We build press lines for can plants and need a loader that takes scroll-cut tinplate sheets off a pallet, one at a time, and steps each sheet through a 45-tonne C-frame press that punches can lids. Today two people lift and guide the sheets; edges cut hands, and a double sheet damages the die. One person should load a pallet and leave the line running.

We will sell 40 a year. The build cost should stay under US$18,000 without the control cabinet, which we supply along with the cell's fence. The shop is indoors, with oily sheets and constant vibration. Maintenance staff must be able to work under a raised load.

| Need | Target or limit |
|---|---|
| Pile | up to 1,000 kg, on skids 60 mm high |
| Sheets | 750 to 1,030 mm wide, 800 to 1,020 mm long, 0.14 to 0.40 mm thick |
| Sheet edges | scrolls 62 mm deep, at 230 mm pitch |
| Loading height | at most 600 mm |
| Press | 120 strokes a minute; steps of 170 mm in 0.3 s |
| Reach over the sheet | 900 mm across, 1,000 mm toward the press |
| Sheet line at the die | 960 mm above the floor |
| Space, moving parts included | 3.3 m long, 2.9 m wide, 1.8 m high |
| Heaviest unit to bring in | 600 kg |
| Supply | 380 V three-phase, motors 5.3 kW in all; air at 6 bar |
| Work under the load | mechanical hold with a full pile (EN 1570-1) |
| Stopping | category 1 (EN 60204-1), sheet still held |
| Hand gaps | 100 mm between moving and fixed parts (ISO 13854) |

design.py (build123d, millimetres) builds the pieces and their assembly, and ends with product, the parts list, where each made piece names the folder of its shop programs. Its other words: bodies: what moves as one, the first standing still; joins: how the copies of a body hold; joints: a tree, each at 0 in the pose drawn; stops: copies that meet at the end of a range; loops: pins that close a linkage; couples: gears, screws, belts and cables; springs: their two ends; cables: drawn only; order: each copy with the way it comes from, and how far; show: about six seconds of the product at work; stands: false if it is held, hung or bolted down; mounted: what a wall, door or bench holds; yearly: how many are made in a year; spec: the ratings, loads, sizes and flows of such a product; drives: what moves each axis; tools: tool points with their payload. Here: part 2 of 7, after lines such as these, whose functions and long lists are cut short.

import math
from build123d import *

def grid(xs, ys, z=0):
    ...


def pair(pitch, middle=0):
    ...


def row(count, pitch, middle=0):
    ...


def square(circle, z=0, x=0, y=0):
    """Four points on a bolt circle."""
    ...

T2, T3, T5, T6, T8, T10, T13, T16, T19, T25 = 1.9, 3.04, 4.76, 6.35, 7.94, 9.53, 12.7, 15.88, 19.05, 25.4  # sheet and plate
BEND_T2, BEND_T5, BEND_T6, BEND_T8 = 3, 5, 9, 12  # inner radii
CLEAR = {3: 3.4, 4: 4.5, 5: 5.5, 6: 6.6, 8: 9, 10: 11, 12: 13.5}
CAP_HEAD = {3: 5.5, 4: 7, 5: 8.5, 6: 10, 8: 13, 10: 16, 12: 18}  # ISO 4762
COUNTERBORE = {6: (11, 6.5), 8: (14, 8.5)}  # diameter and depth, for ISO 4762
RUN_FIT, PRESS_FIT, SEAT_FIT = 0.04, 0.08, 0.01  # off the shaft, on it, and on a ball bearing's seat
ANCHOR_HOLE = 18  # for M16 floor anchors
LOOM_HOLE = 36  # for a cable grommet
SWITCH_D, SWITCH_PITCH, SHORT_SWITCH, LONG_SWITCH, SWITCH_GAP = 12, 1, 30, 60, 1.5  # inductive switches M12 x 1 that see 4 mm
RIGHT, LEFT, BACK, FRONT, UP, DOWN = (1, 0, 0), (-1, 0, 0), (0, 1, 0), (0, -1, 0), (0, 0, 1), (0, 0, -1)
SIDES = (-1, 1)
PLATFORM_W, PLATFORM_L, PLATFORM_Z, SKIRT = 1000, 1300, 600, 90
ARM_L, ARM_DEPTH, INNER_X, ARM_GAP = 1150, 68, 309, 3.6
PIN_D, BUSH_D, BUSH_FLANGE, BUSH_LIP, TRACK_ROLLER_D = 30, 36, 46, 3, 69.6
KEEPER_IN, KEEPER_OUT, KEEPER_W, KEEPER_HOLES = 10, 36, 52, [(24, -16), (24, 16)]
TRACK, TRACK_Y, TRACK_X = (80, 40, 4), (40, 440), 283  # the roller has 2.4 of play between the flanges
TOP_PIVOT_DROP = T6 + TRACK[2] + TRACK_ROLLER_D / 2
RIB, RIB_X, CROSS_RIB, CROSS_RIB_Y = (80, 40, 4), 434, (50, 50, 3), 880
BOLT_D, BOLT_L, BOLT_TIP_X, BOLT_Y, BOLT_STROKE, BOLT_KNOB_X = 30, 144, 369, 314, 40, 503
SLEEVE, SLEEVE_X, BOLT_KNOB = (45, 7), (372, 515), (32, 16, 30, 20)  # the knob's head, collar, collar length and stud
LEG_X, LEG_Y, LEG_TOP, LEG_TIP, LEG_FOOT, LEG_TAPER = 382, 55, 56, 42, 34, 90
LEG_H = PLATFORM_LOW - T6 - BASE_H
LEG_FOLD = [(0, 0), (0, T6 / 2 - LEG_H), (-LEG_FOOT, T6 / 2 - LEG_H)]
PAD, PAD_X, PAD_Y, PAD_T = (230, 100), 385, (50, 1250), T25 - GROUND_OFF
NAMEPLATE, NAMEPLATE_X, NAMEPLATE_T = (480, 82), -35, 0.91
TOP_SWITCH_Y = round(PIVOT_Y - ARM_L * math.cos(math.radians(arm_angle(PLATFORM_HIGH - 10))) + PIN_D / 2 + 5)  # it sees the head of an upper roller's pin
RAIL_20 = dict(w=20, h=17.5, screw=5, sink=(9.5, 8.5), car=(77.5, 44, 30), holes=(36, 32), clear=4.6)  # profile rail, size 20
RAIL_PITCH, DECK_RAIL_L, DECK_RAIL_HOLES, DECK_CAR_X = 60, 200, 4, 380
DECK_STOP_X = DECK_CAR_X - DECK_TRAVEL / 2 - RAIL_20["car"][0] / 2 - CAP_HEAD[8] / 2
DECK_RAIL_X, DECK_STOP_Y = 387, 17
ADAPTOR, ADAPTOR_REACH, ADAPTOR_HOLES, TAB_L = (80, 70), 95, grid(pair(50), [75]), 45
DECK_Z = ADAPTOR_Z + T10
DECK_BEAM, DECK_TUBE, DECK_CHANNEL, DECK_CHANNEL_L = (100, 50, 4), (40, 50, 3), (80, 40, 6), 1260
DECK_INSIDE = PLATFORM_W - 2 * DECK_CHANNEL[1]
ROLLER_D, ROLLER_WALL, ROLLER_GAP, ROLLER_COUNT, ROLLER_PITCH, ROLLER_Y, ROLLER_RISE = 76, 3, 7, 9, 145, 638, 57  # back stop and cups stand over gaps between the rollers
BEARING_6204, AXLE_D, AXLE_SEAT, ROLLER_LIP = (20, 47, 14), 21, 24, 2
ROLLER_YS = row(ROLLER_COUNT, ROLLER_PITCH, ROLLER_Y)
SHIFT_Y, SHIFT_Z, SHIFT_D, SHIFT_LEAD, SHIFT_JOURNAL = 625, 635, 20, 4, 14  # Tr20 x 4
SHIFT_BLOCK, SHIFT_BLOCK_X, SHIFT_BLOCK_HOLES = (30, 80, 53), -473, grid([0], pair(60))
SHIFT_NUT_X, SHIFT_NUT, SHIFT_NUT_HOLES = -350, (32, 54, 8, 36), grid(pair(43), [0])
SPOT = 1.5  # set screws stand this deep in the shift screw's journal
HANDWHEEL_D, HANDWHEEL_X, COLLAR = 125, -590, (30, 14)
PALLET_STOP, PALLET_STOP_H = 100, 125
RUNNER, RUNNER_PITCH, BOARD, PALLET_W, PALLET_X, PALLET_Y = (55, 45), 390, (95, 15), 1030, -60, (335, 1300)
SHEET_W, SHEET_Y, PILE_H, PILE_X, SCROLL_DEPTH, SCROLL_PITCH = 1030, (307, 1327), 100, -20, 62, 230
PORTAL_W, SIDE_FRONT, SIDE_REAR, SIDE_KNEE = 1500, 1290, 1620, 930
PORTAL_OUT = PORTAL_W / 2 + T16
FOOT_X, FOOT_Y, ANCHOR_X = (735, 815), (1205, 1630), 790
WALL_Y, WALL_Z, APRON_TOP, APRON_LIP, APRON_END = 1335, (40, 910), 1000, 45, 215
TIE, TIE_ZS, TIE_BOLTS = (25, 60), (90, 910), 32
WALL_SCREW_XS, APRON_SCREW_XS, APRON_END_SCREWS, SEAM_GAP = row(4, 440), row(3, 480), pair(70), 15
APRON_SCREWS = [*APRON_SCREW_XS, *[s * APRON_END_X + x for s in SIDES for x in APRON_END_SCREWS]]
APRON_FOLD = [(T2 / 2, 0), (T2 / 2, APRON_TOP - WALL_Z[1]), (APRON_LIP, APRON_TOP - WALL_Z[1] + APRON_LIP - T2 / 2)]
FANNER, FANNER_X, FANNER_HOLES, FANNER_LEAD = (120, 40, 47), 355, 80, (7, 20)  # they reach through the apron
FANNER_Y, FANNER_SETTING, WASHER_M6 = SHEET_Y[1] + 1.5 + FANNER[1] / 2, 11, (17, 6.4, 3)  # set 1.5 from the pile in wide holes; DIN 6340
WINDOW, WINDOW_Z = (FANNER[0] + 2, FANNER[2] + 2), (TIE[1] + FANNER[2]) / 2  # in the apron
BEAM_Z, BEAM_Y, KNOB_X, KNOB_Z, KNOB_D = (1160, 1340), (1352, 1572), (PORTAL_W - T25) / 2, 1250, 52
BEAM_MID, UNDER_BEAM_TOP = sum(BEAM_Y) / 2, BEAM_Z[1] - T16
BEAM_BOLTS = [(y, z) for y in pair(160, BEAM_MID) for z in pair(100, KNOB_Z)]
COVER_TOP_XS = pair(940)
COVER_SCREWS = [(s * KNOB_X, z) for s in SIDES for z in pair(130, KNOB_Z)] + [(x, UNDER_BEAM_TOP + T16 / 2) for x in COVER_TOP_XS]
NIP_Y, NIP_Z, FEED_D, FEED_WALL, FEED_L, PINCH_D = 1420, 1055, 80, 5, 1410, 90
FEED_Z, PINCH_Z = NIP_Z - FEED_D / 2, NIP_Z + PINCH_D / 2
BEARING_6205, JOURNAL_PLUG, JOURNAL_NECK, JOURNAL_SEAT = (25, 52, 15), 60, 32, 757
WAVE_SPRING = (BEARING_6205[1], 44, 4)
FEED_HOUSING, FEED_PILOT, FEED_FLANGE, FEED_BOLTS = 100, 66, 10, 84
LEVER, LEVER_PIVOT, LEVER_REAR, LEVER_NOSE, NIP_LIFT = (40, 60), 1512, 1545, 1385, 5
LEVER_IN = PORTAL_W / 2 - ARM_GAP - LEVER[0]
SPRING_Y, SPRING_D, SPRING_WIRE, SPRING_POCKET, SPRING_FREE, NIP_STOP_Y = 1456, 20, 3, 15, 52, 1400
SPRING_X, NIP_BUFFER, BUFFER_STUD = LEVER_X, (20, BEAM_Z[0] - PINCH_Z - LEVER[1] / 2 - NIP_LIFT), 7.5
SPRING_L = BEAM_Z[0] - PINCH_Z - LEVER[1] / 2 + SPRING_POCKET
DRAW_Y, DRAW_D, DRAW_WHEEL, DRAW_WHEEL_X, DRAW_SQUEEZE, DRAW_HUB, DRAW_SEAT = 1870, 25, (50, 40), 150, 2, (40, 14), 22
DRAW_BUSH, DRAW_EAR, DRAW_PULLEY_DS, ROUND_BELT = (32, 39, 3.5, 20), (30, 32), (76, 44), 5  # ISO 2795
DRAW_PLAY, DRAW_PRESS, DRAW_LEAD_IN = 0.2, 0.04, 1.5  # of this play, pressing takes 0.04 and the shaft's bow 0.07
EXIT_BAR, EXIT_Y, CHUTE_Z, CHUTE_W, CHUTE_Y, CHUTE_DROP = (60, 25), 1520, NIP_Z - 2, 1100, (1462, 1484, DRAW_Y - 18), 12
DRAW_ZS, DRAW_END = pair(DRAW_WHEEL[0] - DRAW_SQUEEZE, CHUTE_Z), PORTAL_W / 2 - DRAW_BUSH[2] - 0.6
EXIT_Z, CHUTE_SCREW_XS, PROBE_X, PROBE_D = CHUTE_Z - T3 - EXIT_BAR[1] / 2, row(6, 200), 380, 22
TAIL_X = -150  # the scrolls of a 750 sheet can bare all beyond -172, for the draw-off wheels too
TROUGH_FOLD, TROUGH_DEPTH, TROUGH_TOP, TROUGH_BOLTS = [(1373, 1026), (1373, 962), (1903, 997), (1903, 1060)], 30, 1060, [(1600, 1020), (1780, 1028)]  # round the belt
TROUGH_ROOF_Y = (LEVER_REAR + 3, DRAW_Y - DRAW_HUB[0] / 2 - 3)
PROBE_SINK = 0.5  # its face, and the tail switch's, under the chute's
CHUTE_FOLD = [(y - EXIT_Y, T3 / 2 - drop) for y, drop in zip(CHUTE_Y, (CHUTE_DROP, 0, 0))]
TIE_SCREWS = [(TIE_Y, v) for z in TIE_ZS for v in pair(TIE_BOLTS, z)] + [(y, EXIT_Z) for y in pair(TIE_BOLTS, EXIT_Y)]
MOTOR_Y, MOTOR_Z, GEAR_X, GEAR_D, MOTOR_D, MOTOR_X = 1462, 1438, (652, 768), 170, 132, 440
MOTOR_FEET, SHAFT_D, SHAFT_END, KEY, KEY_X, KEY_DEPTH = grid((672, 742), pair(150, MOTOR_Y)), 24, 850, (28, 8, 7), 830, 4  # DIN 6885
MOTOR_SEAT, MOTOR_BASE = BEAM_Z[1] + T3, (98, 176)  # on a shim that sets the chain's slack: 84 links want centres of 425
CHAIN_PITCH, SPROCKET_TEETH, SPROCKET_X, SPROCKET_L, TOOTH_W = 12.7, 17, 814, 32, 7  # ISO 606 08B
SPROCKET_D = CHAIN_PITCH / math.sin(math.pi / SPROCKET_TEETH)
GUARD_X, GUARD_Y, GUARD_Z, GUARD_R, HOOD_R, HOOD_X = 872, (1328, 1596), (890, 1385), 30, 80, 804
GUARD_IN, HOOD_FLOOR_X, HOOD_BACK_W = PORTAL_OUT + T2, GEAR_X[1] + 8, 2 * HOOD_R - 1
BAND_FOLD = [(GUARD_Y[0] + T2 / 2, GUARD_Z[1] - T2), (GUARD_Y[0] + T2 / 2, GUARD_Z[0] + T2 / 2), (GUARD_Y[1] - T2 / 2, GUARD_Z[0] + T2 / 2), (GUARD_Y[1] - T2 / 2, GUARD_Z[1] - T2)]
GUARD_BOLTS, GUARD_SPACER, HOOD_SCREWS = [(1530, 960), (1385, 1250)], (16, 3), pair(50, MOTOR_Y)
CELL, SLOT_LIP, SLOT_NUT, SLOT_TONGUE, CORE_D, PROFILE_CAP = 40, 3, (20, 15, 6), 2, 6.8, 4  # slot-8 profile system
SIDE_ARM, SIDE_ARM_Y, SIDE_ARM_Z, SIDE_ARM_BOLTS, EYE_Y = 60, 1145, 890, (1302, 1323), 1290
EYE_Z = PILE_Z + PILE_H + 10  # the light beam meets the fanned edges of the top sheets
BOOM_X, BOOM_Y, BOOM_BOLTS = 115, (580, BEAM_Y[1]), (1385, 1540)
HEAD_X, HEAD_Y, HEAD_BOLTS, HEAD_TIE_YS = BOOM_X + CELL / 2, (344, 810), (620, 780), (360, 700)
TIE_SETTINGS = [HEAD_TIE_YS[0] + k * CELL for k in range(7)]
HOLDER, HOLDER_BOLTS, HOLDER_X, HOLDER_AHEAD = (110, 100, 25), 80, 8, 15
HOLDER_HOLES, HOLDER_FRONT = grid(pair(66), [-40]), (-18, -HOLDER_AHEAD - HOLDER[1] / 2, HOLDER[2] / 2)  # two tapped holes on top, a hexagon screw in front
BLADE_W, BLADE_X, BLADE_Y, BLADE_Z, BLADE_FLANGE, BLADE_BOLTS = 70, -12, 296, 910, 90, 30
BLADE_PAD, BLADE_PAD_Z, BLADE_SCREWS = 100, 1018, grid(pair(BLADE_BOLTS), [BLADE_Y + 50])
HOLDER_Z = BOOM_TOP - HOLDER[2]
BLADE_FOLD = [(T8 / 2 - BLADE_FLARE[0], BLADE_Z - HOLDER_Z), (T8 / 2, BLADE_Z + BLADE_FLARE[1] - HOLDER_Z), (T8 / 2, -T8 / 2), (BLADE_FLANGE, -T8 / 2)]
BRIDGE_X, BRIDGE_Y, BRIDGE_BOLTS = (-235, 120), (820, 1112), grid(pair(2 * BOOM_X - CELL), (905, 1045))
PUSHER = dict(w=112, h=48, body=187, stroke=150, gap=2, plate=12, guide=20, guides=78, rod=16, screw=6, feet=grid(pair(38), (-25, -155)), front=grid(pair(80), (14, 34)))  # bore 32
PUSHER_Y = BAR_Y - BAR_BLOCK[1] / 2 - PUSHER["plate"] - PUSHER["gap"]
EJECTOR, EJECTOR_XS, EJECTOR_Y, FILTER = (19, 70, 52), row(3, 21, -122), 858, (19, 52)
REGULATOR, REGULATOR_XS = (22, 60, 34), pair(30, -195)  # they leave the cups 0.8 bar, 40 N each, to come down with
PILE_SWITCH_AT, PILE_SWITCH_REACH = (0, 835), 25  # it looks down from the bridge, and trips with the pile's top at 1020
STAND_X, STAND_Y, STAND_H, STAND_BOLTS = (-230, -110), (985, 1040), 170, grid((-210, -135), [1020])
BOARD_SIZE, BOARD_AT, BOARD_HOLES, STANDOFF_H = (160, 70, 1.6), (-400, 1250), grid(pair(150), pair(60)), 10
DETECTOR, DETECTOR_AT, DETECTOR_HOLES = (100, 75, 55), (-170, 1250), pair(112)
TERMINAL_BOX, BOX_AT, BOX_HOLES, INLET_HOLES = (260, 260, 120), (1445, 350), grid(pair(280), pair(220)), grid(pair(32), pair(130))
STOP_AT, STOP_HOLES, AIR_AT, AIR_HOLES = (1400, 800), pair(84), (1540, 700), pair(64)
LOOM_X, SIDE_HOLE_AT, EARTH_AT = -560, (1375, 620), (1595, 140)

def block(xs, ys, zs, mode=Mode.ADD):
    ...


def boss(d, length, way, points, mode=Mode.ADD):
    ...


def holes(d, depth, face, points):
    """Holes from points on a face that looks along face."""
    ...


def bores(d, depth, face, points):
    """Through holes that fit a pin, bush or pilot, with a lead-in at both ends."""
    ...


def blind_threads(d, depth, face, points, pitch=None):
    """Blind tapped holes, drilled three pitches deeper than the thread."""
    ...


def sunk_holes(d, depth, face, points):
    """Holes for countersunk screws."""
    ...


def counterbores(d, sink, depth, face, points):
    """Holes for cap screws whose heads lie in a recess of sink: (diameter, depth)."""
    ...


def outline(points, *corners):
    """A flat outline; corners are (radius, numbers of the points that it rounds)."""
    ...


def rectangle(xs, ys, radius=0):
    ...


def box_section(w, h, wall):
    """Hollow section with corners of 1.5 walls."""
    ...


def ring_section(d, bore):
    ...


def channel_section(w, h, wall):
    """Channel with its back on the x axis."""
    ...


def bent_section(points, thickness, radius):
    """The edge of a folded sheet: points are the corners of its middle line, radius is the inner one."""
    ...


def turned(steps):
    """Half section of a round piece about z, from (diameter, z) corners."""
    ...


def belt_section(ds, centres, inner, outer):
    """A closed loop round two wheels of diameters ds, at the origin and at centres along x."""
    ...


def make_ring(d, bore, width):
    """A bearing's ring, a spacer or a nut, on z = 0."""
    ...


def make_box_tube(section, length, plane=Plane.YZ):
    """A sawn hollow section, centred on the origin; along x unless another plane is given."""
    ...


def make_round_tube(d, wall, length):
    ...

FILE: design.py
def make_end_skirt():
    with BuildPart() as p:
        extrude(rectangle(pair(PLATFORM_W), (-SKIRT, 0)), T5)
    return p.part


def make_side_skirt():
    """The notch takes a service bolt's sleeve, and lets its knob pass."""
    with BuildPart() as p:
        with BuildSketch():
            add(rectangle(pair(PLATFORM_L - 2 * T5), (-SKIRT, 0)))
            with Locations((BOLT_Y - PLATFORM_L / 2, -SKIRT)):
                SlotCenterToCenter(2 * SKIRT - RIB[0], SLEEVE[0], rotation=90, mode=Mode.SUBTRACT)
        extrude(amount=T5 / 2, both=True)
    return p.part


def make_platform_rib():
    with BuildPart() as p:
        extrude(Plane.ZX * box_section(*RIB), PLATFORM_L / 2 - T5, both=True)
        holes(SLEEVE[0], RIB[1], RIGHT, [(RIB[1] / 2, BOLT_Y - PLATFORM_L / 2, 0)])
    return p.part


def make_bolt_sleeve():
    """x is the machine's; the slot, whose ends stop the knob's stud, looks along -z."""
    d, wall = SLEEVE
    with BuildPart() as p:
        extrude(Plane.YZ.offset(SLEEVE_X[0]) * ring_section(d, d - 2 * wall), SLEEVE_X[1] - SLEEVE_X[0])
        with BuildSketch():
            with Locations((BOLT_KNOB_X - BOLT_STROKE / 2, 0)):
                SlotCenterToCenter(BOLT_STROKE + 8 - CLEAR[8], CLEAR[8])
        extrude(amount=-d, mode=Mode.SUBTRACT)
    return p.part


def make_service_bolt():
    """Along z from its tip."""
    with BuildPart() as p:
        boss(BOLT_D, BOLT_L, UP, [(0, 0, 0)])
        chamfer(p.edges(), 2)
        holes(8, BOLT_D, BACK, [(0, BOLT_D / 2, BOLT_KNOB_X - BOLT_TIP_X)])
    return p.part


def make_bolt_knob():
    """Its collar bears on z = 0."""
    head, collar, length, stud = BOLT_KNOB
    with BuildPart() as p:
        revolve(turned([(0, -stud), (8, -stud), (8, 0), (collar, 0), (collar, length), (head, length + 2), (head, length + 12), (head - 4, length + 14), (0, length + 14)]), Axis.Z)
    return p.part


def make_cross_rib():
    return make_box_tube(CROSS_RIB, 2 * RIB_X - RIB[1])


def make_track():
    """Along y; its back stands on x = 0, and the upper roller runs between its flanges. The left one takes the top switch."""
    with BuildPart() as p:
        extrude(Plane((0, 0, 0), x_dir=UP, z_dir=BACK) * channel_section(*TRACK), (TRACK_Y[1] - TRACK_Y[0]) / 2, both=True)
        holes(SWITCH_D, TRACK[2], LEFT, [(0, TOP_SWITCH_Y - sum(TRACK_Y) / 2, 0)])
    return p.part


def make_platform_lug():
    top = TOP_PIVOT_DROP - T6
    with BuildPart() as p:
        extrude(outline([(-50, top), (-30, -ARM_DEPTH / 2), (30, -ARM_DEPTH / 2), (50, top)], (22, (1, 2))), T25 / 2, both=True)
        bores(BUSH_D, T25, UP, [(0, 0, T25 / 2)])
    return p.part


def make_platform_leg():
    """Hangs from z = 0; its foot points to -y and lands on the base when the lift is closed."""
    knee = T6 - LEG_H
    with BuildPart() as p:
        extrude(Plane.YZ * bent_section(LEG_FOLD, T6, BEND_T6), LEG_TOP / 2, both=True)
        taper = [(LEG_TOP / 2, 0), (LEG_TOP / 2, knee + LEG_TAPER), (LEG_TIP / 2, knee + BEND_T6 + T6), (LEG_TIP / 2, -LEG_H)]
        extrude(Plane.XZ * outline(taper + [(-x, z) for x, z in reversed(taper)]), 2 * LEG_FOOT, both=True, mode=Mode.INTERSECT)
    return p.part


def make_rail_pad():
    """Its +x end is the outer one. All four are ground in one setting after welding."""
    with BuildPart() as p:
        extrude(rectangle(pair(PAD[0]), pair(PAD[1]), 3), PAD_T)
        blind_threads(RAIL_20["screw"], 10, UP, grid(row(DECK_RAIL_HOLES, RAIL_PITCH, DECK_RAIL_X - PAD_X), [0], PAD_T))
        blind_threads(8, 15, UP, [(DECK_STOP_X - PAD_X, DECK_STOP_Y, PAD_T)])
    return p.part


def make_nameplate():
    with BuildPart() as p:
        extrude(rectangle(pair(NAMEPLATE[0]), pair(NAMEPLATE[1]), 3), NAMEPLATE_T)
    return p.part


# ================================================================ deck
def rail_section(size, play=0):
    w, h = size["w"] / 2 + play, size["h"] + play
    half = [(w, 0), (w, 0.3 * size["h"]), (w - 2.5, 0.4 * size["h"]), (w - 2.5, 0.6 * size["h"]), (w, 0.72 * size["h"]), (w, h)]
    return Plane.YZ * outline(half + [(-y, z) for y, z in reversed(half)])


def make_rail(size, length, count):
    with BuildPart() as p:
        extrude(rail_section(size), length / 2, both=True)
        holes(CLEAR[size["screw"]], size["h"], UP, grid(row(count, RAIL_PITCH), [0], size["h"]))
        holes(*size["sink"], UP, grid(row(count, RAIL_PITCH), [0], size["h"]))
    return p.part


def carriage_holes(size):
    return grid(pair(size["holes"][0]), pair(size["holes"][1]), size["car"][2])


def make_carriage(size):
    """z = 0 is the rail's seat."""
    length, width, height = size["car"]
    with BuildPart() as p:
        block(pair(length - 26), pair(width), (size["clear"], height))
        block(pair(length), pair(width - 1), (size["clear"], height - 1))  # end caps with wipers
        extrude(rail_section(size, 0.03), length / 2, both=True, mode=Mode.SUBTRACT)
        holes(size["screw"], size["screw"] + 3, UP, carriage_holes(size))
    return p.part


def make_adaptor():
    """The carriage is at the origin; the deck's tab lies on its +y end."""
    with BuildPart() as p:
        extrude(rectangle(pair(ADAPTOR[0]), (-ADAPTOR[1] / 2, ADAPTOR_REACH), 4), T10)
        sunk_holes(RAIL_20["screw"], T10, UP, [(x, y, T10) for x, y, _ in carriage_holes(RAIL_20)])
        holes(8, T10, DOWN, ADAPTOR_HOLES)
    return p.part


def make_deck_tab():
    with BuildPart() as p:
        near = DECK_BEAM[0] / 2
        extrude(outline([(-ADAPTOR[0] / 2, near), (ADAPTOR[0] / 2, near), (ADAPTOR[0] / 2, near + TAB_L), (-ADAPTOR[0] / 2, near + TAB_L)], (4, (2, 3))), T10)
        holes(CLEAR[8], T10, DOWN, ADAPTOR_HOLES)
    return p.part


def make_deck_beam():
    return make_box_tube(DECK_BEAM, PLATFORM_W - 2 * T3)


def make_deck_cap():
    with BuildPart() as p:
        extrude(rectangle(pair(DECK_BEAM[0]), pair(DECK_BEAM[1]), 1.5 * DECK_BEAM[2]), T3 / 2, both=True)
    return p.part


def make_deck_side():
    return make_box_tube((DECK_TUBE[1], DECK_TUBE[0], DECK_TUBE[2]), PLATFORM_L - 2 * DECK_BEAM[0], Plane.ZX)


def make_deck_tie():
    return make_box_tube(DECK_TUBE, DECK_INSIDE)


def make_deck_channel(hand):
    """Along y; its back stands on x = 0, and its flanges point to the side that hand names."""
    with BuildPart() as p:
        extrude(Plane((0, 0, 0), x_dir=(0, 0, hand), z_dir=BACK) * channel_section(*DECK_CHANNEL), DECK_CHANNEL_L / 2, both=True)
        holes(CLEAR[10], DECK_CHANNEL[2], (-hand, 0, 0), [(0, y - PLATFORM_L / 2, ROLLER_RISE - DECK_CHANNEL[0] / 2) for y in ROLLER_YS])
    return p.part


def make_left_channel():
    return make_deck_channel(-1)


def make_right_channel():
    return make_deck_channel(1)


def make_pallet_stop():
    with BuildPart() as p:
        extrude(outline([(-PALLET_STOP / 2, 0), (PALLET_STOP / 2, 0), (PALLET_STOP / 2, PALLET_STOP_H + 40), (-PALLET_STOP / 2, PALLET_STOP_H + 40)], (8, (2, 3))), T19)
    return p.part


def make_roller_tube():
    return make_round_tube(ROLLER_D, ROLLER_WALL, DECK_INSIDE - 2 * ROLLER_GAP)


def roller_axle(length):
    """Bright bar with a ground seat for a bearing on each end."""
    with BuildPart() as p:
        boss(AXLE_D, length - 2 * AXLE_SEAT, RIGHT, [(AXLE_SEAT - length / 2, 0, 0)])
        boss(BEARING_6204[0] + SEAT_FIT, length, RIGHT, [(-length / 2, 0, 0)])
        for s in SIDES:
            blind_threads(10, 22, (s, 0, 0), [(s * length / 2, 0, 0)])
    return p.part


def make_roller_axle():
    return roller_axle(DECK_INSIDE)


def make_roller_end():
    """Pressed housing for the roller's bearing; its lip is welded to the tube's end at z = 0."""
    d, seat, floor = ROLLER_D - 2 * ROLLER_WALL - 0.4, BEARING_6204[1] - 0.02, -BEARING_6204[2]
    with BuildPart() as p:
        revolve(turned([(seat + 2, ROLLER_LIP), (ROLLER_D - 2, ROLLER_LIP), (ROLLER_D, 0), (d, 0), (d, -7), (d - 5, -7), (d - 5, -0.5), (seat + 5, -0.5), (seat + 5, floor - 2.5),
                        (40, floor - 2.5),
                        (40, floor), (seat, floor), (seat, ROLLER_LIP - 1)]), Axis.Z)
    return p.part


def make_shift_block():
    """Plain bearing of the shift screw."""
    with BuildPart() as p:
        block(pair(SHIFT_BLOCK[0]), pair(SHIFT_BLOCK[1]), (0, SHIFT_BLOCK[2]))
        holes(SHIFT_JOURNAL, SHIFT_BLOCK[0], RIGHT, [(SHIFT_BLOCK[0] / 2, 0, SHIFT_Z - PLATFORM_Z)])
        holes(CLEAR[6], SHIFT_BLOCK[2], DOWN, SHIFT_BLOCK_HOLES)
    return p.part


def make_shift_spindle():
    """The shoulder is on z = 0, the journal points to -z."""
    journal = SHIFT_BLOCK_X + SHIFT_BLOCK[0] / 2 - HANDWHEEL_X + 10
    with BuildPart() as p:
        boss(SHIFT_D, 230, UP, [(0, 0, 0)])
        boss(SHIFT_JOURNAL - RUN_FIT, journal, DOWN, [(0, 0, 0)])
        holes(6.2, SPOT, LEFT, [(-SHIFT_JOURNAL / 2, 0, -z - COLLAR[1] / 2) for z in (SHIFT_BLOCK[0] + 0.1, journal - 26)])
    return p.part


def make_shift_nut():
    d, flange, lip, length = SHIFT_NUT
    with BuildPart() as p:
        boss(flange, lip, UP, [(0, 0, 0)])
        boss(d, length - lip, DOWN, [(0, 0, 0)])
        holes(SHIFT_D + 0.1, length, UP, [(0, 0, lip)])
        holes(CLEAR[5], lip, DOWN, SHIFT_NUT_HOLES)
    return p.part


def make_nut_bracket():
    with BuildPart() as p:
        extrude(outline([(-32, DECK_Z - SHIFT_Z), (-32, -26), (32, -26), (32, DECK_Z - SHIFT_Z)], (10, (1, 2))), T13)
        holes(SHIFT_NUT[0] + 1, T13, DOWN, [(0, 0, 0)])
        holes(5, T13, DOWN, SHIFT_NUT_HOLES)
    return p.part


def make_shift_collar():
    with BuildPart() as p:
        extrude(ring_section(COLLAR[0], SHIFT_JOURNAL), COLLAR[1])
        holes(6, COLLAR[0] / 2, RIGHT, [(COLLAR[0] / 2, 0, COLLAR[1] / 2)])
    return p.part


def make_handwheel():
    with BuildPart() as p:
        with Locations((0, 0, 22)):
            Torus(HANDWHEEL_D / 2 - 7, 7)
            with PolarLocations(HANDWHEEL_D / 4, 3, 60):
                Box(HANDWHEEL_D / 2 - 14, 11, 6)
        boss(COLLAR[0], 26, UP, [(0, 0, 0)])
        holes(SHIFT_JOURNAL, 26, DOWN, [(0, 0, 0)])
        holes(6, COLLAR[0] / 2, RIGHT, [(COLLAR[0] / 2, 0, COLLAR[1] / 2)])
    return p.part


# ================================================================ the load
def make_pallet():
    with BuildPart() as p:
        for x in row(3, RUNNER_PITCH):
            block(pair(RUNNER[0], x), PALLET_Y, (0, RUNNER[1]))
        for y in row(5, 205, sum(PALLET_Y) / 2 + 10):
            block(pair(PALLET_W, 10), pair(BOARD[0], y), (RUNNER[1], RUNNER[1] + BOARD[1]))
    return p.part


def scroll_outline():
    """A sheet whose left and right edges are scroll-cut, half a pitch apart."""
    def edge(s, first):
        tip, root, points = s * SHEET_W / 2, s * (SHEET_W / 2 - SCROLL_DEPTH), []
        for k in range(4):
            y = first + k * SCROLL_PITCH
            points += [(tip, y + 42), (root, y + 73), (root, y + SCROLL_PITCH - 73), (tip, y + SCROLL_PITCH - 42)]
        return points
    right, left = edge(1, SHEET_Y[0] + 45)[:-2], edge(-1, SHEET_Y[0] + 45 - SCROLL_PITCH / 2)[2:]
    return outline([(right[0][0], SHEET_Y[0]), *right, (right[-1][0], SHEET_Y[1]), (left[-1][0], SHEET_Y[1]), *reversed(left), (left[0][0], SHEET_Y[0])])


def make_pile():
    with BuildPart() as p:
        extrude(scroll_outline(), PILE_H)
    return p.part


# ================================================================ portal frame
def portal_side(right):
    """x is the machine's y, y its height; the outer face is at +z on the right side, at -z on the left."""
    top, rear, low, high = T16 / 2, DRAW_Y + DRAW_EAR[0], DRAW_ZS[0] - DRAW_EAR[1], DRAW_ZS[1] + DRAW_EAR[0]
    with BuildPart() as p:
        extrude(outline([(SIDE_FRONT, T25), (SIDE_REAR, T25), (SIDE_REAR, low), (rear, low), (rear, high), (BEAM_Y[1], high), (BEAM_Y[1], UNDER_BEAM_TOP),
                         (BEAM_Y[0], UNDER_BEAM_TOP), (BEAM_Y[0], BEAM_Z[0] - 10),
                         (WALL_Y, APRON_TOP), (WALL_Y, SIDE_KNEE), (SIDE_FRONT, SIDE_KNEE)], (8, (2, 5, 10, 11)), (DRAW_EAR[0] - 1, (3, 4))), top, both=True)
        bores(DRAW_BUSH[0], T16, UP, grid([DRAW_Y], DRAW_ZS, top))
        bores(FEED_PILOT, T16, UP, [(NIP_Y, FEED_Z, top)])
        holes(8, T16, UP, square(FEED_BOLTS, top, NIP_Y, FEED_Z))
        bores(PIN_D, T16, UP, [(LEVER_PIVOT, PINCH_Z, top)])
        holes(8, T16, UP, [(LEVER_PIVOT + u, PINCH_Z + v, top) for u, v in KEEPER_HOLES])
        holes(CLEAR[10], T16, UP, [(y, z, top) for y, z in BEAM_BOLTS])
        sunk_holes(10, T16, UP if right else DOWN, [(y, z, top if right else -top) for y, z in TIE_SCREWS])
        holes(CLEAR[8], T16, UP, grid(SIDE_ARM_BOLTS, [SIDE_ARM_Z], top))
        if right:
            holes(8, T16, UP, [(y, z, top) for y, z in GUARD_BOLTS])
        else:
            holes(6, T16, UP, [(BOX_AT[0] + y, BOX_AT[1] + z, top) for y, z, _ in BOX_HOLES])
            holes(5, T16, UP, [(at[0] + y, at[1], top) for at, ys in ((STOP_AT, STOP_HOLES), (AIR_AT, AIR_HOLES)) for y in ys])
            holes(5, T16, UP, [(y, z, top) for y, z in TROUGH_BOLTS])
            holes(LOOM_HOLE, T16, UP, [(*SIDE_HOLE_AT, top)])
            holes(6, T16, UP, [(*EARTH_AT, top)])
    return p.part


def make_left_side():
    return portal_side(False)


def make_right_side():
    return portal_side(True)


def make_portal_foot():
    with BuildPart() as p:
        extrude(rectangle(FOOT_X, pair(FOOT_Y[1] - FOOT_Y[0]), 6), T25)
        holes(ANCHOR_HOLE, T25, UP, grid([ANCHOR_X], pair(240), T25))
    return p.part


def tie_bar(w, h, ends):
    """A flat bar between the portal's sides, tapped M10 in both ends."""
    block(pair(PORTAL_W), pair(w), pair(h))
    for s in SIDES:
        blind_threads(10, 22, (s, 0, 0), [(s * PORTAL_W / 2, y, z) for y, z in ends])


def make_low_tie():
    with BuildPart() as p:
        tie_bar(*TIE, [(0, z) for z in pair(TIE_BOLTS)])
        blind_threads(6, 12, FRONT, [(x, -TIE[0] / 2, 0) for x in WALL_SCREW_XS])
    return p.part


def make_high_tie():
    with BuildPart() as p:
        tie_bar(*TIE, [(0, z) for z in pair(TIE_BOLTS)])
        blind_threads(6, 12, FRONT, [(x, -TIE[0] / 2, -SEAM_GAP) for x in WALL_SCREW_XS] + [(x, -TIE[0] / 2, SEAM_GAP) for x in APRON_SCREWS])
        holes(FANNER_SETTING, TIE[1], UP, [(x, 0, TIE[1] / 2) for s in SIDES for x in pair(FANNER_HOLES, s * FANNER_X)])
    return p.part


def make_exit_bar():
    with BuildPart() as p:
        tie_bar(*EXIT_BAR, [(y, 0) for y in pair(TIE_BOLTS)])
        blind_threads(4, 10, UP, grid(CHUTE_SCREW_XS, [0], EXIT_BAR[1] / 2))
        holes(PROBE_D, EXIT_BAR[1], UP, [(PROBE_X, 0, EXIT_BAR[1] / 2)])
        holes(SWITCH_D, EXIT_BAR[1], UP, [(TAIL_X, 0, EXIT_BAR[1] / 2)])
    return p.part


def make_wall():
    with BuildPart() as p:
        extrude(rectangle(pair(PORTAL_W - 1), (WALL_Z[0], WALL_Z[1] - 0.5), 2), T2)
        holes(CLEAR[6], T2, DOWN, grid(WALL_SCREW_XS, [TIE_ZS[0]]) + grid(WALL_SCREW_XS, [TIE_ZS[1] - SEAM_GAP]))
    return p.part


def apron(width, xs, windows=()):
    """Its lower edge lies along x on the origin; the lip leads the sheet up to the nip."""
    with BuildPart() as p:
        extrude(Plane.YZ * bent_section(APRON_FOLD, T2, BEND_T2), width / 2 - 0.5, both=True)
        holes(CLEAR[6], T2, FRONT, [(x, 0, SEAM_GAP) for x in xs])
        for x in windows:
            block(pair(WINDOW[0], x), (0, T2), pair(WINDOW[1], WINDOW_Z), Mode.SUBTRACT)
    return p.part


def make_apron():
    return apron(PORTAL_W - 2 * APRON_END, APRON_SCREW_XS, pair(2 * FANNER_X))


def make_apron_end():
    return apron(APRON_END, APRON_END_SCREWS)


def make_fanner():
    """Its face looks along -y, and has a lead-in for the rising pile."""
    (w, deep, high), (lead, rise) = FANNER, FANNER_LEAD
    with BuildPart() as p:
        extrude(Plane.YZ * outline([(lead - deep / 2, 0), (deep / 2, 0), (deep / 2, high), (-deep / 2, high), (-deep / 2, rise)]), w / 2, both=True)
        holes(6, 20, DOWN, grid(pair(FANNER_HOLES), [0]))
    return p.part


def make_chute():
    """z = 0 is its underside on the exit bar, whose middle is the origin."""
    with BuildPart() as p:
        extrude(Plane.YZ * bent_section(CHUTE_FOLD, T3, BEND_T5), CHUTE_W / 2, both=True)
        sunk_holes(4, T3, UP, grid(CHUTE_SCREW_XS, [0], T3))
        holes(PROBE_D + 4, T3, UP, [(PROBE_X, 0, T3)])
        holes(SWITCH_D + 8, T3, UP, [(TAIL_X, 0, T3)])
    return p.part


def make_probe():
    """Its face is at z = 0."""
    with BuildPart() as p:
        boss(PROBE_D, 48, DOWN, [(0, 0, 0)])
        with BuildSketch(Plane.XY.offset(PROBE_SINK - T3 - EXIT_BAR[1])):
            RegularPolygon(15, 6, major_radius=False)
        extrude(amount=-5)
    return p.part


# ================================================================ top beam
def make_beam_top():
    with BuildPart() as p:
        extrude(rectangle(pair(2 * PORTAL_OUT), BEAM_Y), T16)
        holes(8, T16, DOWN, MOTOR_FEET + grid(pair(2 * BOOM_X), BOOM_BOLTS))
        holes(LOOM_HOLE, T16, DOWN, [(LOOM_X, BEAM_MID, 0)])
        blind_threads(5, 10, FRONT, grid(COVER_TOP_XS, [BEAM_Y[0]], T16 / 2))
    return p.part


def make_beam_floor():
    with BuildPart() as p:
        extrude(rectangle(pair(PORTAL_W), BEAM_Y), T10)
        holes(8, T10, DOWN, grid(pair(2 * SPRING_X), (SPRING_Y, NIP_STOP_Y)))
    return p.part


def make_beam_back():
    with BuildPart() as p:
        extrude(rectangle(pair(PORTAL_W - 2 * T25), (BEAM_Z[0] + T10, UNDER_BEAM_TOP)), T5)
        holes(3, T5, DOWN, [(BOARD_AT[0] + x, BOARD_AT[1] + z, 0) for x, z, _ in BOARD_HOLES])
        holes(4, T5, DOWN, [(DETECTOR_AT[0] + x, DETECTOR_AT[1], 0) for x in DETECTOR_HOLES])
        holes(LOOM_HOLE, T5, DOWN, [(LOOM_X, KNOB_Z, 0)])
    return p.part


def make_beam_end():
    with BuildPart() as p:
        extrude(rectangle(BEAM_Y, (BEAM_Z[0] + T10, UNDER_BEAM_TOP)), T25 / 2, both=True)
        holes(10, T25, UP, [(y, z, T25 / 2) for y, z in BEAM_BOLTS])
        blind_threads(10, 18, LEFT, [(BEAM_Y[0], KNOB_Z, 0)])
        blind_threads(5, 10, LEFT, [(BEAM_Y[0], z, 0) for _, z in COVER_SCREWS[:2]])
        blind_threads(6, 11, RIGHT, [(BEAM_Y[1], KNOB_Z, 0)])  # earth stud
    return p.part


def make_beam_cover():
    with BuildPart() as p:
        extrude(rectangle(pair(2 * PORTAL_OUT - 2), BEAM_Z, 2), T2)
        holes(CLEAR[10], T2, DOWN, grid(pair(2 * KNOB_X), [KNOB_Z]))
        holes(CLEAR[5], T2, DOWN, [(x, z, 0) for x, z in COVER_SCREWS])
    return p.part


def make_knob():
    """Its neck bears on z = 0."""
    with BuildPart() as p:
        boss(24, 16, UP, [(0, 0, 0)])
        boss(KNOB_D, 22, UP, [(0, 0, 14)])
        fillet(p.edges().filter_by(GeomType.CIRCLE).group_by(SortBy.RADIUS)[-1], 10)
        boss(10, 16, DOWN, [(0, 0, 0)])
    return p.part


def make_grommet(wall):
    with BuildPart() as p:
        revolve(turned([(LOOM_HOLE - 6, -2), (LOOM_HOLE + 8, -2), (LOOM_HOLE + 8, 0), (LOOM_HOLE, 0), (LOOM_HOLE, wall), (LOOM_HOLE + 8, wall), (LOOM_HOLE + 8, wall + 2),
                        (LOOM_HOLE - 6, wall + 2)]), Axis.Z)
    return p.part


# ================================================================ feed rollers
def make_feed_tube():
    return make_round_tube(FEED_D, FEED_WALL, FEED_L)


def keyway(x, d):
    """For a key along x, on top of a shaft that lies on the x axis."""
    with BuildSketch(Plane.XY.offset(d / 2 - KEY_DEPTH), mode=Mode.PRIVATE) as s:
        with Locations((x, 0)):
            SlotOverall(*KEY[:2])
    extrude(s.sketch, KEY_DEPTH, mode=Mode.SUBTRACT)

def journal(driven):
    """Along x; the tube's end bears on the shoulder at x = 0. The seats are ground between centres after welding."""
    plug, seat, d = FEED_D - 2 * FEED_WALL - 0.1, JOURNAL_SEAT - FEED_L / 2 - (0 if driven else WAVE_SPRING[2]), BEARING_6205[0] + SEAT_FIT
    past, end = seat + BEARING_6205[2] + 1, SHAFT_END - FEED_L / 2
    tip = [(d, past), (SHAFT_D - 0.02, past + 1), (SHAFT_D - 0.02, end - 1), (SHAFT_D - 2, end), (0, end)] if driven else [(d, past - 1), (d - 2, past), (0, past)]
    with BuildPart() as p:
        revolve(outline([(x, dia / 2) for dia, x in [(0, -JOURNAL_PLUG), (plug - 2, -JOURNAL_PLUG), (plug, 1 - JOURNAL_PLUG), (plug, 0), (FEED_D - 4, 0), (FEED_D - 4, 4),
                                                     (JOURNAL_NECK, 4), (JOURNAL_NECK, seat), (d, seat), *tip]]), Axis.X)
        if driven:
            keyway(KEY_X - FEED_L / 2, SHAFT_D)
    return p.part


def make_idle_journal():
    return journal(False)


def make_drive_journal():
    return journal(True)


def make_feed_housing():
    """The flange bears on z = 0; the bearing slides into its H7 bore from -z."""
    seat, bore = JOURNAL_SEAT + BEARING_6205[2] - PORTAL_OUT, BEARING_6205[1]
    with BuildPart() as p:
        revolve(turned([(44, FEED_FLANGE), (FEED_HOUSING - 2, FEED_FLANGE), (FEED_HOUSING, FEED_FLANGE - 1), (FEED_HOUSING, 0), (FEED_PILOT - RUN_FIT, 0),
                        (FEED_PILOT - RUN_FIT, -13), (FEED_PILOT - 2, -14),
                        (bore + 2, -14), (bore, -13), (bore, seat), (44, seat)]), Axis.Z)
        holes(CLEAR[8], FEED_FLANGE, DOWN, square(FEED_BOLTS))
    return p.part


def make_pinch_tube():
    return make_round_tube(ROLLER_D, ROLLER_WALL, 2 * (LEVER_IN - ROLLER_GAP))


def make_pinch_cover():
    return make_round_tube(PINCH_D, (PINCH_D - ROLLER_D) / 2 - 0.05, 2 * (LEVER_IN - ROLLER_GAP) - 10)


def make_pinch_axle():
    return roller_axle(2 * LEVER_IN)


def nip_lever(s):
    """The pivot is the x axis; s is the side of the machine."""
    axle = NIP_Y - LEVER_PIVOT
    with BuildPart() as p:
        block(pair(LEVER[0]), (LEVER_NOSE - LEVER_PIVOT, LEVER_REAR - LEVER_PIVOT), pair(LEVER[1]))
        bores(BUSH_D, LEVER[0], RIGHT, [(LEVER[0] / 2, 0, 0)])
        holes(CLEAR[10], LEVER[0], RIGHT, [(LEVER[0] / 2, axle, 0)])
        holes(18, 18, (s, 0, 0), [(s * LEVER[0] / 2, axle, 0)])
        holes(SPRING_D + 1, SPRING_POCKET, UP, [(0, SPRING_Y - LEVER_PIVOT, LEVER[1] / 2)])
    return p.part


def make_left_lever():
    return nip_lever(-1)


def make_right_lever():
    return nip_lever(1)


def make_draw_shaft():
    with BuildPart() as p:
        boss(DRAW_D, 2 * (PORTAL_OUT - DRAW_SEAT), RIGHT, [(DRAW_SEAT - PORTAL_OUT, 0, 0)])
        boss(DRAW_D - DRAW_PLAY, 2 * PORTAL_OUT, RIGHT, [(-PORTAL_OUT, 0, 0)])
    return p.part


def make_draw_bush():
    """The flange bears on z = 0; its lead-in draws the two shafts together as the side plate goes on."""
    d, flange, lip, length = DRAW_BUSH
    with BuildPart() as p:
        revolve(turned([(DRAW_D + 2 * DRAW_LEAD_IN, lip), (flange, lip), (flange, 0), (d + DRAW_PRESS, 0), (d + DRAW_PRESS, lip - length), (DRAW_D, lip - length),
                        (DRAW_D, lip - DRAW_LEAD_IN)]), Axis.Z)
    return p.part


def make_hub(bore, rim=()):
    """A set collar that ends at z = 0; rim: the (diameter, z) corners of a wheel on its far side."""
    d, length = bore + DRAW_HUB[0] - DRAW_D, DRAW_HUB[1]
    with BuildPart() as p:
        revolve(turned([(bore, 0), (d, 0), (d, length), *[(dia, length + z) for dia, z in rim], (bore, length + (rim[-1][1] if rim else 0))]), Axis.Z)
        holes(6, d / 2, RIGHT, [(d / 2, 0, length / 2)])
    return p.part


def make_draw_wheel():
    return make_hub(DRAW_D, [(DRAW_HUB[0], DRAW_WHEEL[1])])


def make_belt_pulley(bore, d):
    return make_hub(bore, [(d + 6, 0), (d + 6, 2), (d, 2), (d, ROUND_BELT + 3), (d + 6, ROUND_BELT + 3), (d + 6, ROUND_BELT + 5)])


def make_draw_belt():
    with BuildPart() as p:
        extrude(belt_section(DRAW_PULLEY_DS, math.hypot(DRAW_Y - NIP_Y, DRAW_ZS[0] - FEED_Z), 0, ROUND_BELT), ROUND_BELT / 2, both=True)
    return p.part


def make_trough_face():
    """Guards the round belt. Its slots take the feed roller's journal, the exit bar and the lower draw shaft, so that it comes off downward."""
    (front, knee), (_, low), (rear, high), _ = TROUGH_FOLD
    slots = [(NIP_Y, FEED_Z, JOURNAL_NECK, JOURNAL_NECK), (EXIT_Y, EXIT_Z, *EXIT_BAR), (DRAW_Y, DRAW_ZS[0], DRAW_D, DRAW_D)]
    with BuildPart() as p:
        extrude(outline([(front - 2, knee), (front - 2, low - 2), (rear + 2, high - 2), (rear + 2, TROUGH_TOP), (front + 24, TROUGH_TOP)], (BEND_T2, (1, 2))), T2)
        for y, z, w, h in slots:
            extrude(rectangle(pair(w + 4, y), (z - h / 2 - 2, TROUGH_TOP + 10), 3), T2, mode=Mode.SUBTRACT)
        holes(CLEAR[5], T2, DOWN, [(y, z, 0) for y, z in TROUGH_BOLTS])
    return p.part


def make_trough_band():
    with BuildPart() as p:
        extrude(bent_section(TROUGH_FOLD, T2, BEND_T2), TROUGH_DEPTH - 0.5, dir=DOWN)
    return p.part


def make_trough_roof():
    with BuildPart() as p:
        extrude(rectangle((0, TROUGH_DEPTH + T2), TROUGH_ROOF_Y), T5)
    return p.part


def make_buffer(d, height):
    with BuildPart() as p:
        boss(d, height, UP, [(0, 0, 0)])
        boss(8, BUFFER_STUD, DOWN, [(0, 0, 0)])
    return p.part


def make_thin_nut(d, flats, height):
    with BuildPart() as p:
        with BuildSketch():
            RegularPolygon(flats / 2, 6, major_radius=False)
            Circle(d / 2, mode=Mode.SUBTRACT)
        extrude(amount=height)
    return p.part


def make_nip_spring():
    return make_ring(SPRING_D, SPRING_D - 2 * SPRING_WIRE, SPRING_L)


def make_gear_motor():
    """x as in the machine, the shaft on the x axis: fan cowl, ribbed motor, bell, ribbed gear case on feet."""
    foot, mid, r = MOTOR_SEAT - MOTOR_Z, sum(GEAR_X) / 2, GEAR_D / 2
    with BuildPart() as p:
        revolve(outline([(MOTOR_X, 0), (MOTOR_X, 56), (MOTOR_X + 10, MOTOR_D / 2), (MOTOR_X + 52, MOTOR_D / 2), (MOTOR_X + 52, 56), (606, 56), (606, 64), (624, 64), (630, 78),
                         (642, 78), (642, 70),
                         (GEAR_X[0], 70), (GEAR_X[0], r), (GEAR_X[0] + 12, r), (GEAR_X[0] + 12, r - 9), (GEAR_X[1] - 14, r - 9), (GEAR_X[1] - 14, r), (GEAR_X[1] - 3, r),
                         (GEAR_X[1] + 6, r - 22),
                         (GEAR_X[1] + 6, 36), (HOOD_X - T2, 36), (HOOD_X - T2, 0)]), Axis.X)
        with BuildSketch(Plane.YZ.offset(MOTOR_X + 54)):
            with PolarLocations(58, 20, 9):
                Rectangle(14, 4)
        extrude(amount=606 - MOTOR_X - 54)  # motor fins
        with BuildSketch(Plane.YZ.offset(mid - 26)):
            with PolarLocations(r - 9, 8, 152, 64):
                Rectangle(16, 4.5)
        extrude(amount=52)  # cooling ribs of the gear case
        block((530, 604), pair(76), (50, 116))  # terminal box
        block(pair(62, mid), pair(96), (50, 128))  # speed adjuster
        boss(44, 20, UP, [(mid - 6, 0, 128)])
        boss(56, 10, UP, [(mid - 6, 0, 148)])
        boss(26, 14, FRONT, [(mid + 8, -48, 108)])  # filler plug
        boss(26, 26, FRONT, [(mid - 8, -52, -48)])  # oil sight glass
        block(pair(88, mid), pair(104), (foot, -50))
        block(pair(MOTOR_BASE[0], (MOTOR_FEET[0][0] + MOTOR_FEET[-1][0]) / 2), pair(MOTOR_BASE[1]), (foot, foot + 14))
        holes(CLEAR[8], 14, DOWN, [(x, y - MOTOR_Y, foot) for x, y, _ in MOTOR_FEET])
        holes(20, 160, UP, [(x, y - MOTOR_Y, foot + 174) for x, y, _ in MOTOR_FEET])
        holes(SHAFT_D + 0.1, 62, RIGHT, [(HOOD_X - T2, 0, 0)])
        holes(5, 12, RIGHT, [(HOOD_X - T2, y - MOTOR_Y, 0) for y in HOOD_SCREWS])
    return p.part


def make_motor_shim():
    with BuildPart() as p:
        extrude(rectangle(pair(MOTOR_BASE[0], (MOTOR_FEET[0][0] + MOTOR_FEET[-1][0]) / 2), pair(MOTOR_BASE[1], MOTOR_Y), 2), T3)
        holes(CLEAR[8], T3, DOWN, MOTOR_FEET)
    return p.part


def make_motor_shaft():
    with BuildPart() as p:
        boss(SHAFT_D - 0.02, SHAFT_END - HOOD_X + T2 + 61.9, LEFT, [(SHAFT_END, 0, 0)])
        keyway(KEY_X, SHAFT_D)
    return p.part


def make_key(length, width, height):
    with BuildPart() as p:
        with BuildSketch():
            SlotOverall(length - 0.05, width)
        extrude(amount=height)
    return p.part


def make_sprocket():
    """Along x from the end of its hub; the keyway looks up."""
    teeth = SPROCKET_L - TOOTH_W - 4
    with BuildPart() as p:
        with BuildSketch(Plane.YZ.offset(teeth)):
            Circle(SPROCKET_D / 2 + 3)
            with PolarLocations(SPROCKET_D / 2 + 0.6, SPROCKET_TEETH):
                Circle(4.8, mode=Mode.SUBTRACT)
        extrude(amount=TOOTH_W)
        boss(SPROCKET_D - 12, SPROCKET_L, RIGHT, [(0, 0, 0)])
        holes(SHAFT_D, SPROCKET_L, LEFT, [(0, 0, 0)])
        block((0, SPROCKET_L), pair(KEY[1] + 0.04), (0, SHAFT_D / 2 + KEY[2] - KEY_DEPTH + 0.3), Mode.SUBTRACT)
        holes(6, 18, FRONT, [(9, 6 - SPROCKET_D / 2, 0)])
    return p.part


def make_chain():
    centres = math.hypot(MOTOR_Y - NIP_Y, MOTOR_Z - FEED_Z)
    with BuildPart() as p:
        extrude(belt_section([SPROCKET_D] * 2, centres, -6, 6), TOOTH_W / 2 + 3.5, both=True)
        extrude(belt_section([SPROCKET_D] * 2, centres, -7, 3.5), TOOTH_W / 2 + 0.4, both=True, mode=Mode.SUBTRACT)
    return p.part


# ================================================================ chain guard
def make_guard_face():
    with BuildPart() as p:
        with BuildSketch():
            add(outline([(GUARD_Y[0], GUARD_Z[0]), (GUARD_Y[1], GUARD_Z[0]), (GUARD_Y[1], GUARD_Z[1]), (GUARD_Y[0], GUARD_Z[1])], (GUARD_R + T2, (0, 1))))
            with Locations((MOTOR_Y, GUARD_Z[1])):
                SlotCenterToCenter(2 * (MOTOR_Z - GUARD_Z[1]), 2 * HOOD_R, rotation=90)
        extrude(amount=T2)
        holes(CLEAR[8], T2, DOWN, [(y, z, 0) for y, z in GUARD_BOLTS])
    return p.part


def make_guard_back():
    """Lies on the portal's side, under the spacers; it clears the bearing housing, the keeper, the beam's screws and the gear case."""
    (front, rear), (low, high) = GUARD_Y, GUARD_Z
    with BuildPart() as p:
        extrude(outline([(front, low), (rear, low), (rear, high), (front, high)], (GUARD_R + T2, (0, 1))), T2)
        holes(GEAR_D + 4, T2, DOWN, [(MOTOR_Y, MOTOR_Z, 0)])
        holes(FEED_HOUSING + 2, T2, DOWN, [(NIP_Y, FEED_Z, 0)])
        holes(84, T2, DOWN, [(LEVER_PIVOT + 12, PINCH_Z, 0)])
        holes(CAP_HEAD[10] + 2, T2, DOWN, [(y, z, 0) for y, z in BEAM_BOLTS])
        holes(CLEAR[8], T2, DOWN, [(y, z, 0) for y, z in GUARD_BOLTS])
    return p.part


def make_guard_band():
    with BuildPart() as p:
        extrude(bent_section(BAND_FOLD, T2, GUARD_R), GUARD_X - T2 - GUARD_IN, dir=UP)
    return p.part


def make_guard_shelf():
    """Closes the lower box, ahead of and behind the hood."""
    with BuildPart() as p:
        extrude(rectangle((GUARD_IN, GUARD_X - T2), (0, MOTOR_Y - HOOD_R - GUARD_Y[0])), T2)
    return p.part


def make_guard_hood():
    with BuildPart() as p:
        with BuildSketch():
            with Locations((MOTOR_Y, GUARD_Z[1])):
                SlotCenterToCenter(2 * (MOTOR_Z - GUARD_Z[1]), 2 * HOOD_R, rotation=90)
                SlotCenterToCenter(2 * (MOTOR_Z - GUARD_Z[1]), 2 * (HOOD_R - T2), rotation=90, mode=Mode.SUBTRACT)
            split(bisect_by=Plane.ZX.offset(GUARD_Z[1] - T2))
        extrude(amount=GUARD_X - T2 - HOOD_X, dir=UP)
    return p.part


def make_hood_back():
    with BuildPart() as p:
        with BuildSketch():
            with Locations((MOTOR_Y, GUARD_Z[1])):
                SlotCenterToCenter(2 * (MOTOR_Z - GUARD_Z[1]), HOOD_BACK_W, rotation=90)
            split(bisect_by=Plane.ZX.offset(GUARD_Z[1] - T2))
        extrude(amount=T2, dir=UP)
        holes(SHAFT_D + 4, T2, DOWN, [(MOTOR_Y, MOTOR_Z, 0)])
        holes(CLEAR[5], T2, DOWN, grid(HOOD_SCREWS, [MOTOR_Z]))
    return p.part


def make_hood_floor():
    """Closes the lower box between the gear case and the hood."""
    with BuildPart() as p:
        extrude(rectangle((HOOD_FLOOR_X, HOOD_X - T2), pair(HOOD_BACK_W, MOTOR_Y)), T2)
    return p.part


def make_guard_spacer():
    return make_round_tube(*GUARD_SPACER, GUARD_X - T2 - GUARD_IN)


# ================================================================ slotted profiles
def profile_section(w, h):
    """Outline and cavities of a slot-8 profile: one slot a side on the square one, one to each 40 on the oblong one."""
    slot = [(-4.1, 0), (-4.1, SLOT_LIP), (-11, SLOT_LIP), (-11, 6.5), (-5.5, 12), (5.5, 12), (11, 6.5), (11, SLOT_LIP), (4.1, SLOT_LIP), (4.1, 0)]
    points = []
    for k, (long, deep) in enumerate([(w, h), (h, w)] * 2):
        edge = [(-long / 2, 0)] + [(middle + u, v) for middle in row(int(long // CELL), CELL) for u, v in slot]
        points += [tuple(Vector(u, v - deep / 2).rotate(Axis.Z, 90 * k))[:2] for u, v in edge]
    if w == h:
        cavities = [[(sx * u, sy * v) for u, v in ((14, 14), (27, 14), (27, 27), (14, 27))] for sx in SIDES for sy in SIDES]
        return points, cavities, [(0, 0)]
    return points, [[(-6, -17), (6, -17), (6, -11), (11, -6), (11, 6), (6, 11), (6, 17), (-6, 17), (-6, 11), (-11, 6), (-11, -6), (-6, -11)]], [(x, 0) for x in pair(CELL)]


def profile(w, h, length):
    """Along z, from 0."""
    points, cavities, cores = profile_section(w, h)
    extrude(outline(points), length, dir=UP)
    for cavity in cavities:
        extrude(outline(cavity), length, dir=UP, mode=Mode.SUBTRACT)
    holes(CORE_D, length, DOWN, [(x, y, 0) for x, y in cores])


def make_boom():
    with BuildPart() as p:
        profile(2 * CELL, CELL, BOOM_Y[1] - BOOM_Y[0])
        holes(CLEAR[8], CELL, BACK, [(0, CELL / 2, y - BOOM_Y[0]) for y in BOOM_BOLTS])
    return p.part


def make_head_rail():
    with BuildPart() as p:
        profile(2 * CELL, CELL, HEAD_Y[1] - HEAD_Y[0])
        holes(CLEAR[8], 2 * CELL, RIGHT, [(CELL, 0, y - HEAD_Y[0]) for y in HEAD_BOLTS])
        holes(CLEAR[8], CELL, BACK, [(x, CELL / 2, y - HEAD_Y[0]) for x in pair(CELL) for y in (*TIE_SETTINGS, HEAD_TIE_YS[1])])
    return p.part


def make_head_tie():
    length = 2 * HEAD_X - CELL
    with BuildPart() as p:
        profile(2 * CELL, CELL, length)
        holes(8, 24, DOWN, grid(pair(CELL), [0]))
        holes(8, 24, UP, grid(pair(CELL), [0], length))
    return p.part


def make_side_arm():
    with BuildPart() as p:
        profile(SIDE_ARM, SIDE_ARM, WALL_Y - 0.5 - SIDE_ARM_Y)
    return p.part


def make_profile_cap(w, h):
    with BuildPart() as p:
        extrude(rectangle(pair(w), pair(h), 2), -PROFILE_CAP)
        boss(CORE_D + PRESS_FIT, 8, UP, [(x, y, 0) for x, y in profile_section(w, h)[2]])
    return p.part


def make_slot_nut():
    """z = 0 is the profile's face; the slot runs along x."""
    with BuildPart() as p:
        block(pair(SLOT_NUT[0]), pair(SLOT_NUT[1]), (-SLOT_LIP - SLOT_NUT[2], -SLOT_LIP))
        block(pair(SLOT_NUT[0]), pair(7.8), (-SLOT_LIP, SLOT_TONGUE - SLOT_LIP))
        holes(8, 12, UP, [(0, 0, 0)])
    return p.part


def make_light_eye():
    """Foot at z = 0; it looks across the pile."""
    top = EYE_Z - SIDE_ARM_Z - SIDE_ARM / 2
    with BuildPart() as p:
        block(pair(24), (-12, 34), (0, 5))
        block(pair(20), (20, 32), (5, top + 6))
        holes(CLEAR[8], 5, DOWN, [(0, 0, 0)])
    return p.part


# ================================================================ back stop
def make_blade_holder():
    with BuildPart() as p:
        block(pair(HOLDER[0]), pair(HOLDER[1], -HOLDER_AHEAD), (0, HOLDER[2]))
        counterbores(8, COUNTERBORE[8], HOLDER[2], DOWN, grid(pair(HOLDER_BOLTS), [0]))
        holes(6, HOLDER[2], DOWN, HOLDER_HOLES)
        blind_threads(8, 14, FRONT, [HOLDER_FRONT])
        blind_threads(6, 14, DOWN, [(BLADE_X - HOLDER_X + x, y - HEAD_TIE_YS[0], 0) for x, y, _ in BLADE_SCREWS])
    return p.part


def make_blade():
    """The pile's back stop; it cuts nothing. Hangs from z = 0; y = 0 is the face toward the loading end."""
    with BuildPart() as p:
        extrude(Plane.YZ * bent_section(BLADE_FOLD, T8, BEND_T8), BLADE_W / 2, both=True)
        holes(CLEAR[6], T8, UP, [(x, y - BLADE_Y, 0) for x, y, _ in BLADE_SCREWS])
        holes(5, T8, FRONT, [(0, 0, BLADE_PAD_Z - HOLDER_Z)])
    return p.part


def make_blade_pad():
    with BuildPart() as p:
        extrude(rectangle(pair(BLADE_W - 2), pair(BLADE_PAD), 2), T5)
        holes(CLEAR[5], T5, DOWN, [(0, 0, 0)])
    return p.part


# ================================================================ pusher, cross bar and cups
def make_bridge():
    with BuildPart() as p:
        extrude(rectangle(BRIDGE_X, BRIDGE_Y, 5), T10)
        holes(CLEAR[8], T10, DOWN, BRIDGE_BOLTS)
        holes(PUSHER["screw"], T10, DOWN, [(x, PUSHER_Y + y, 0) for x, y, _ in PUSHER["feet"]] + STAND_BOLTS)
        holes(4, T10, DOWN, grid(EJECTOR_XS, pair(EJECTOR[1] - 12, EJECTOR_Y)))
        holes(4, T10, DOWN, grid(REGULATOR_XS, pair(REGULATOR[1] - 12, EJECTOR_Y)))
        holes(SWITCH_D, T10, DOWN, [(*PILE_SWITCH_AT, 0)])
    return p.part
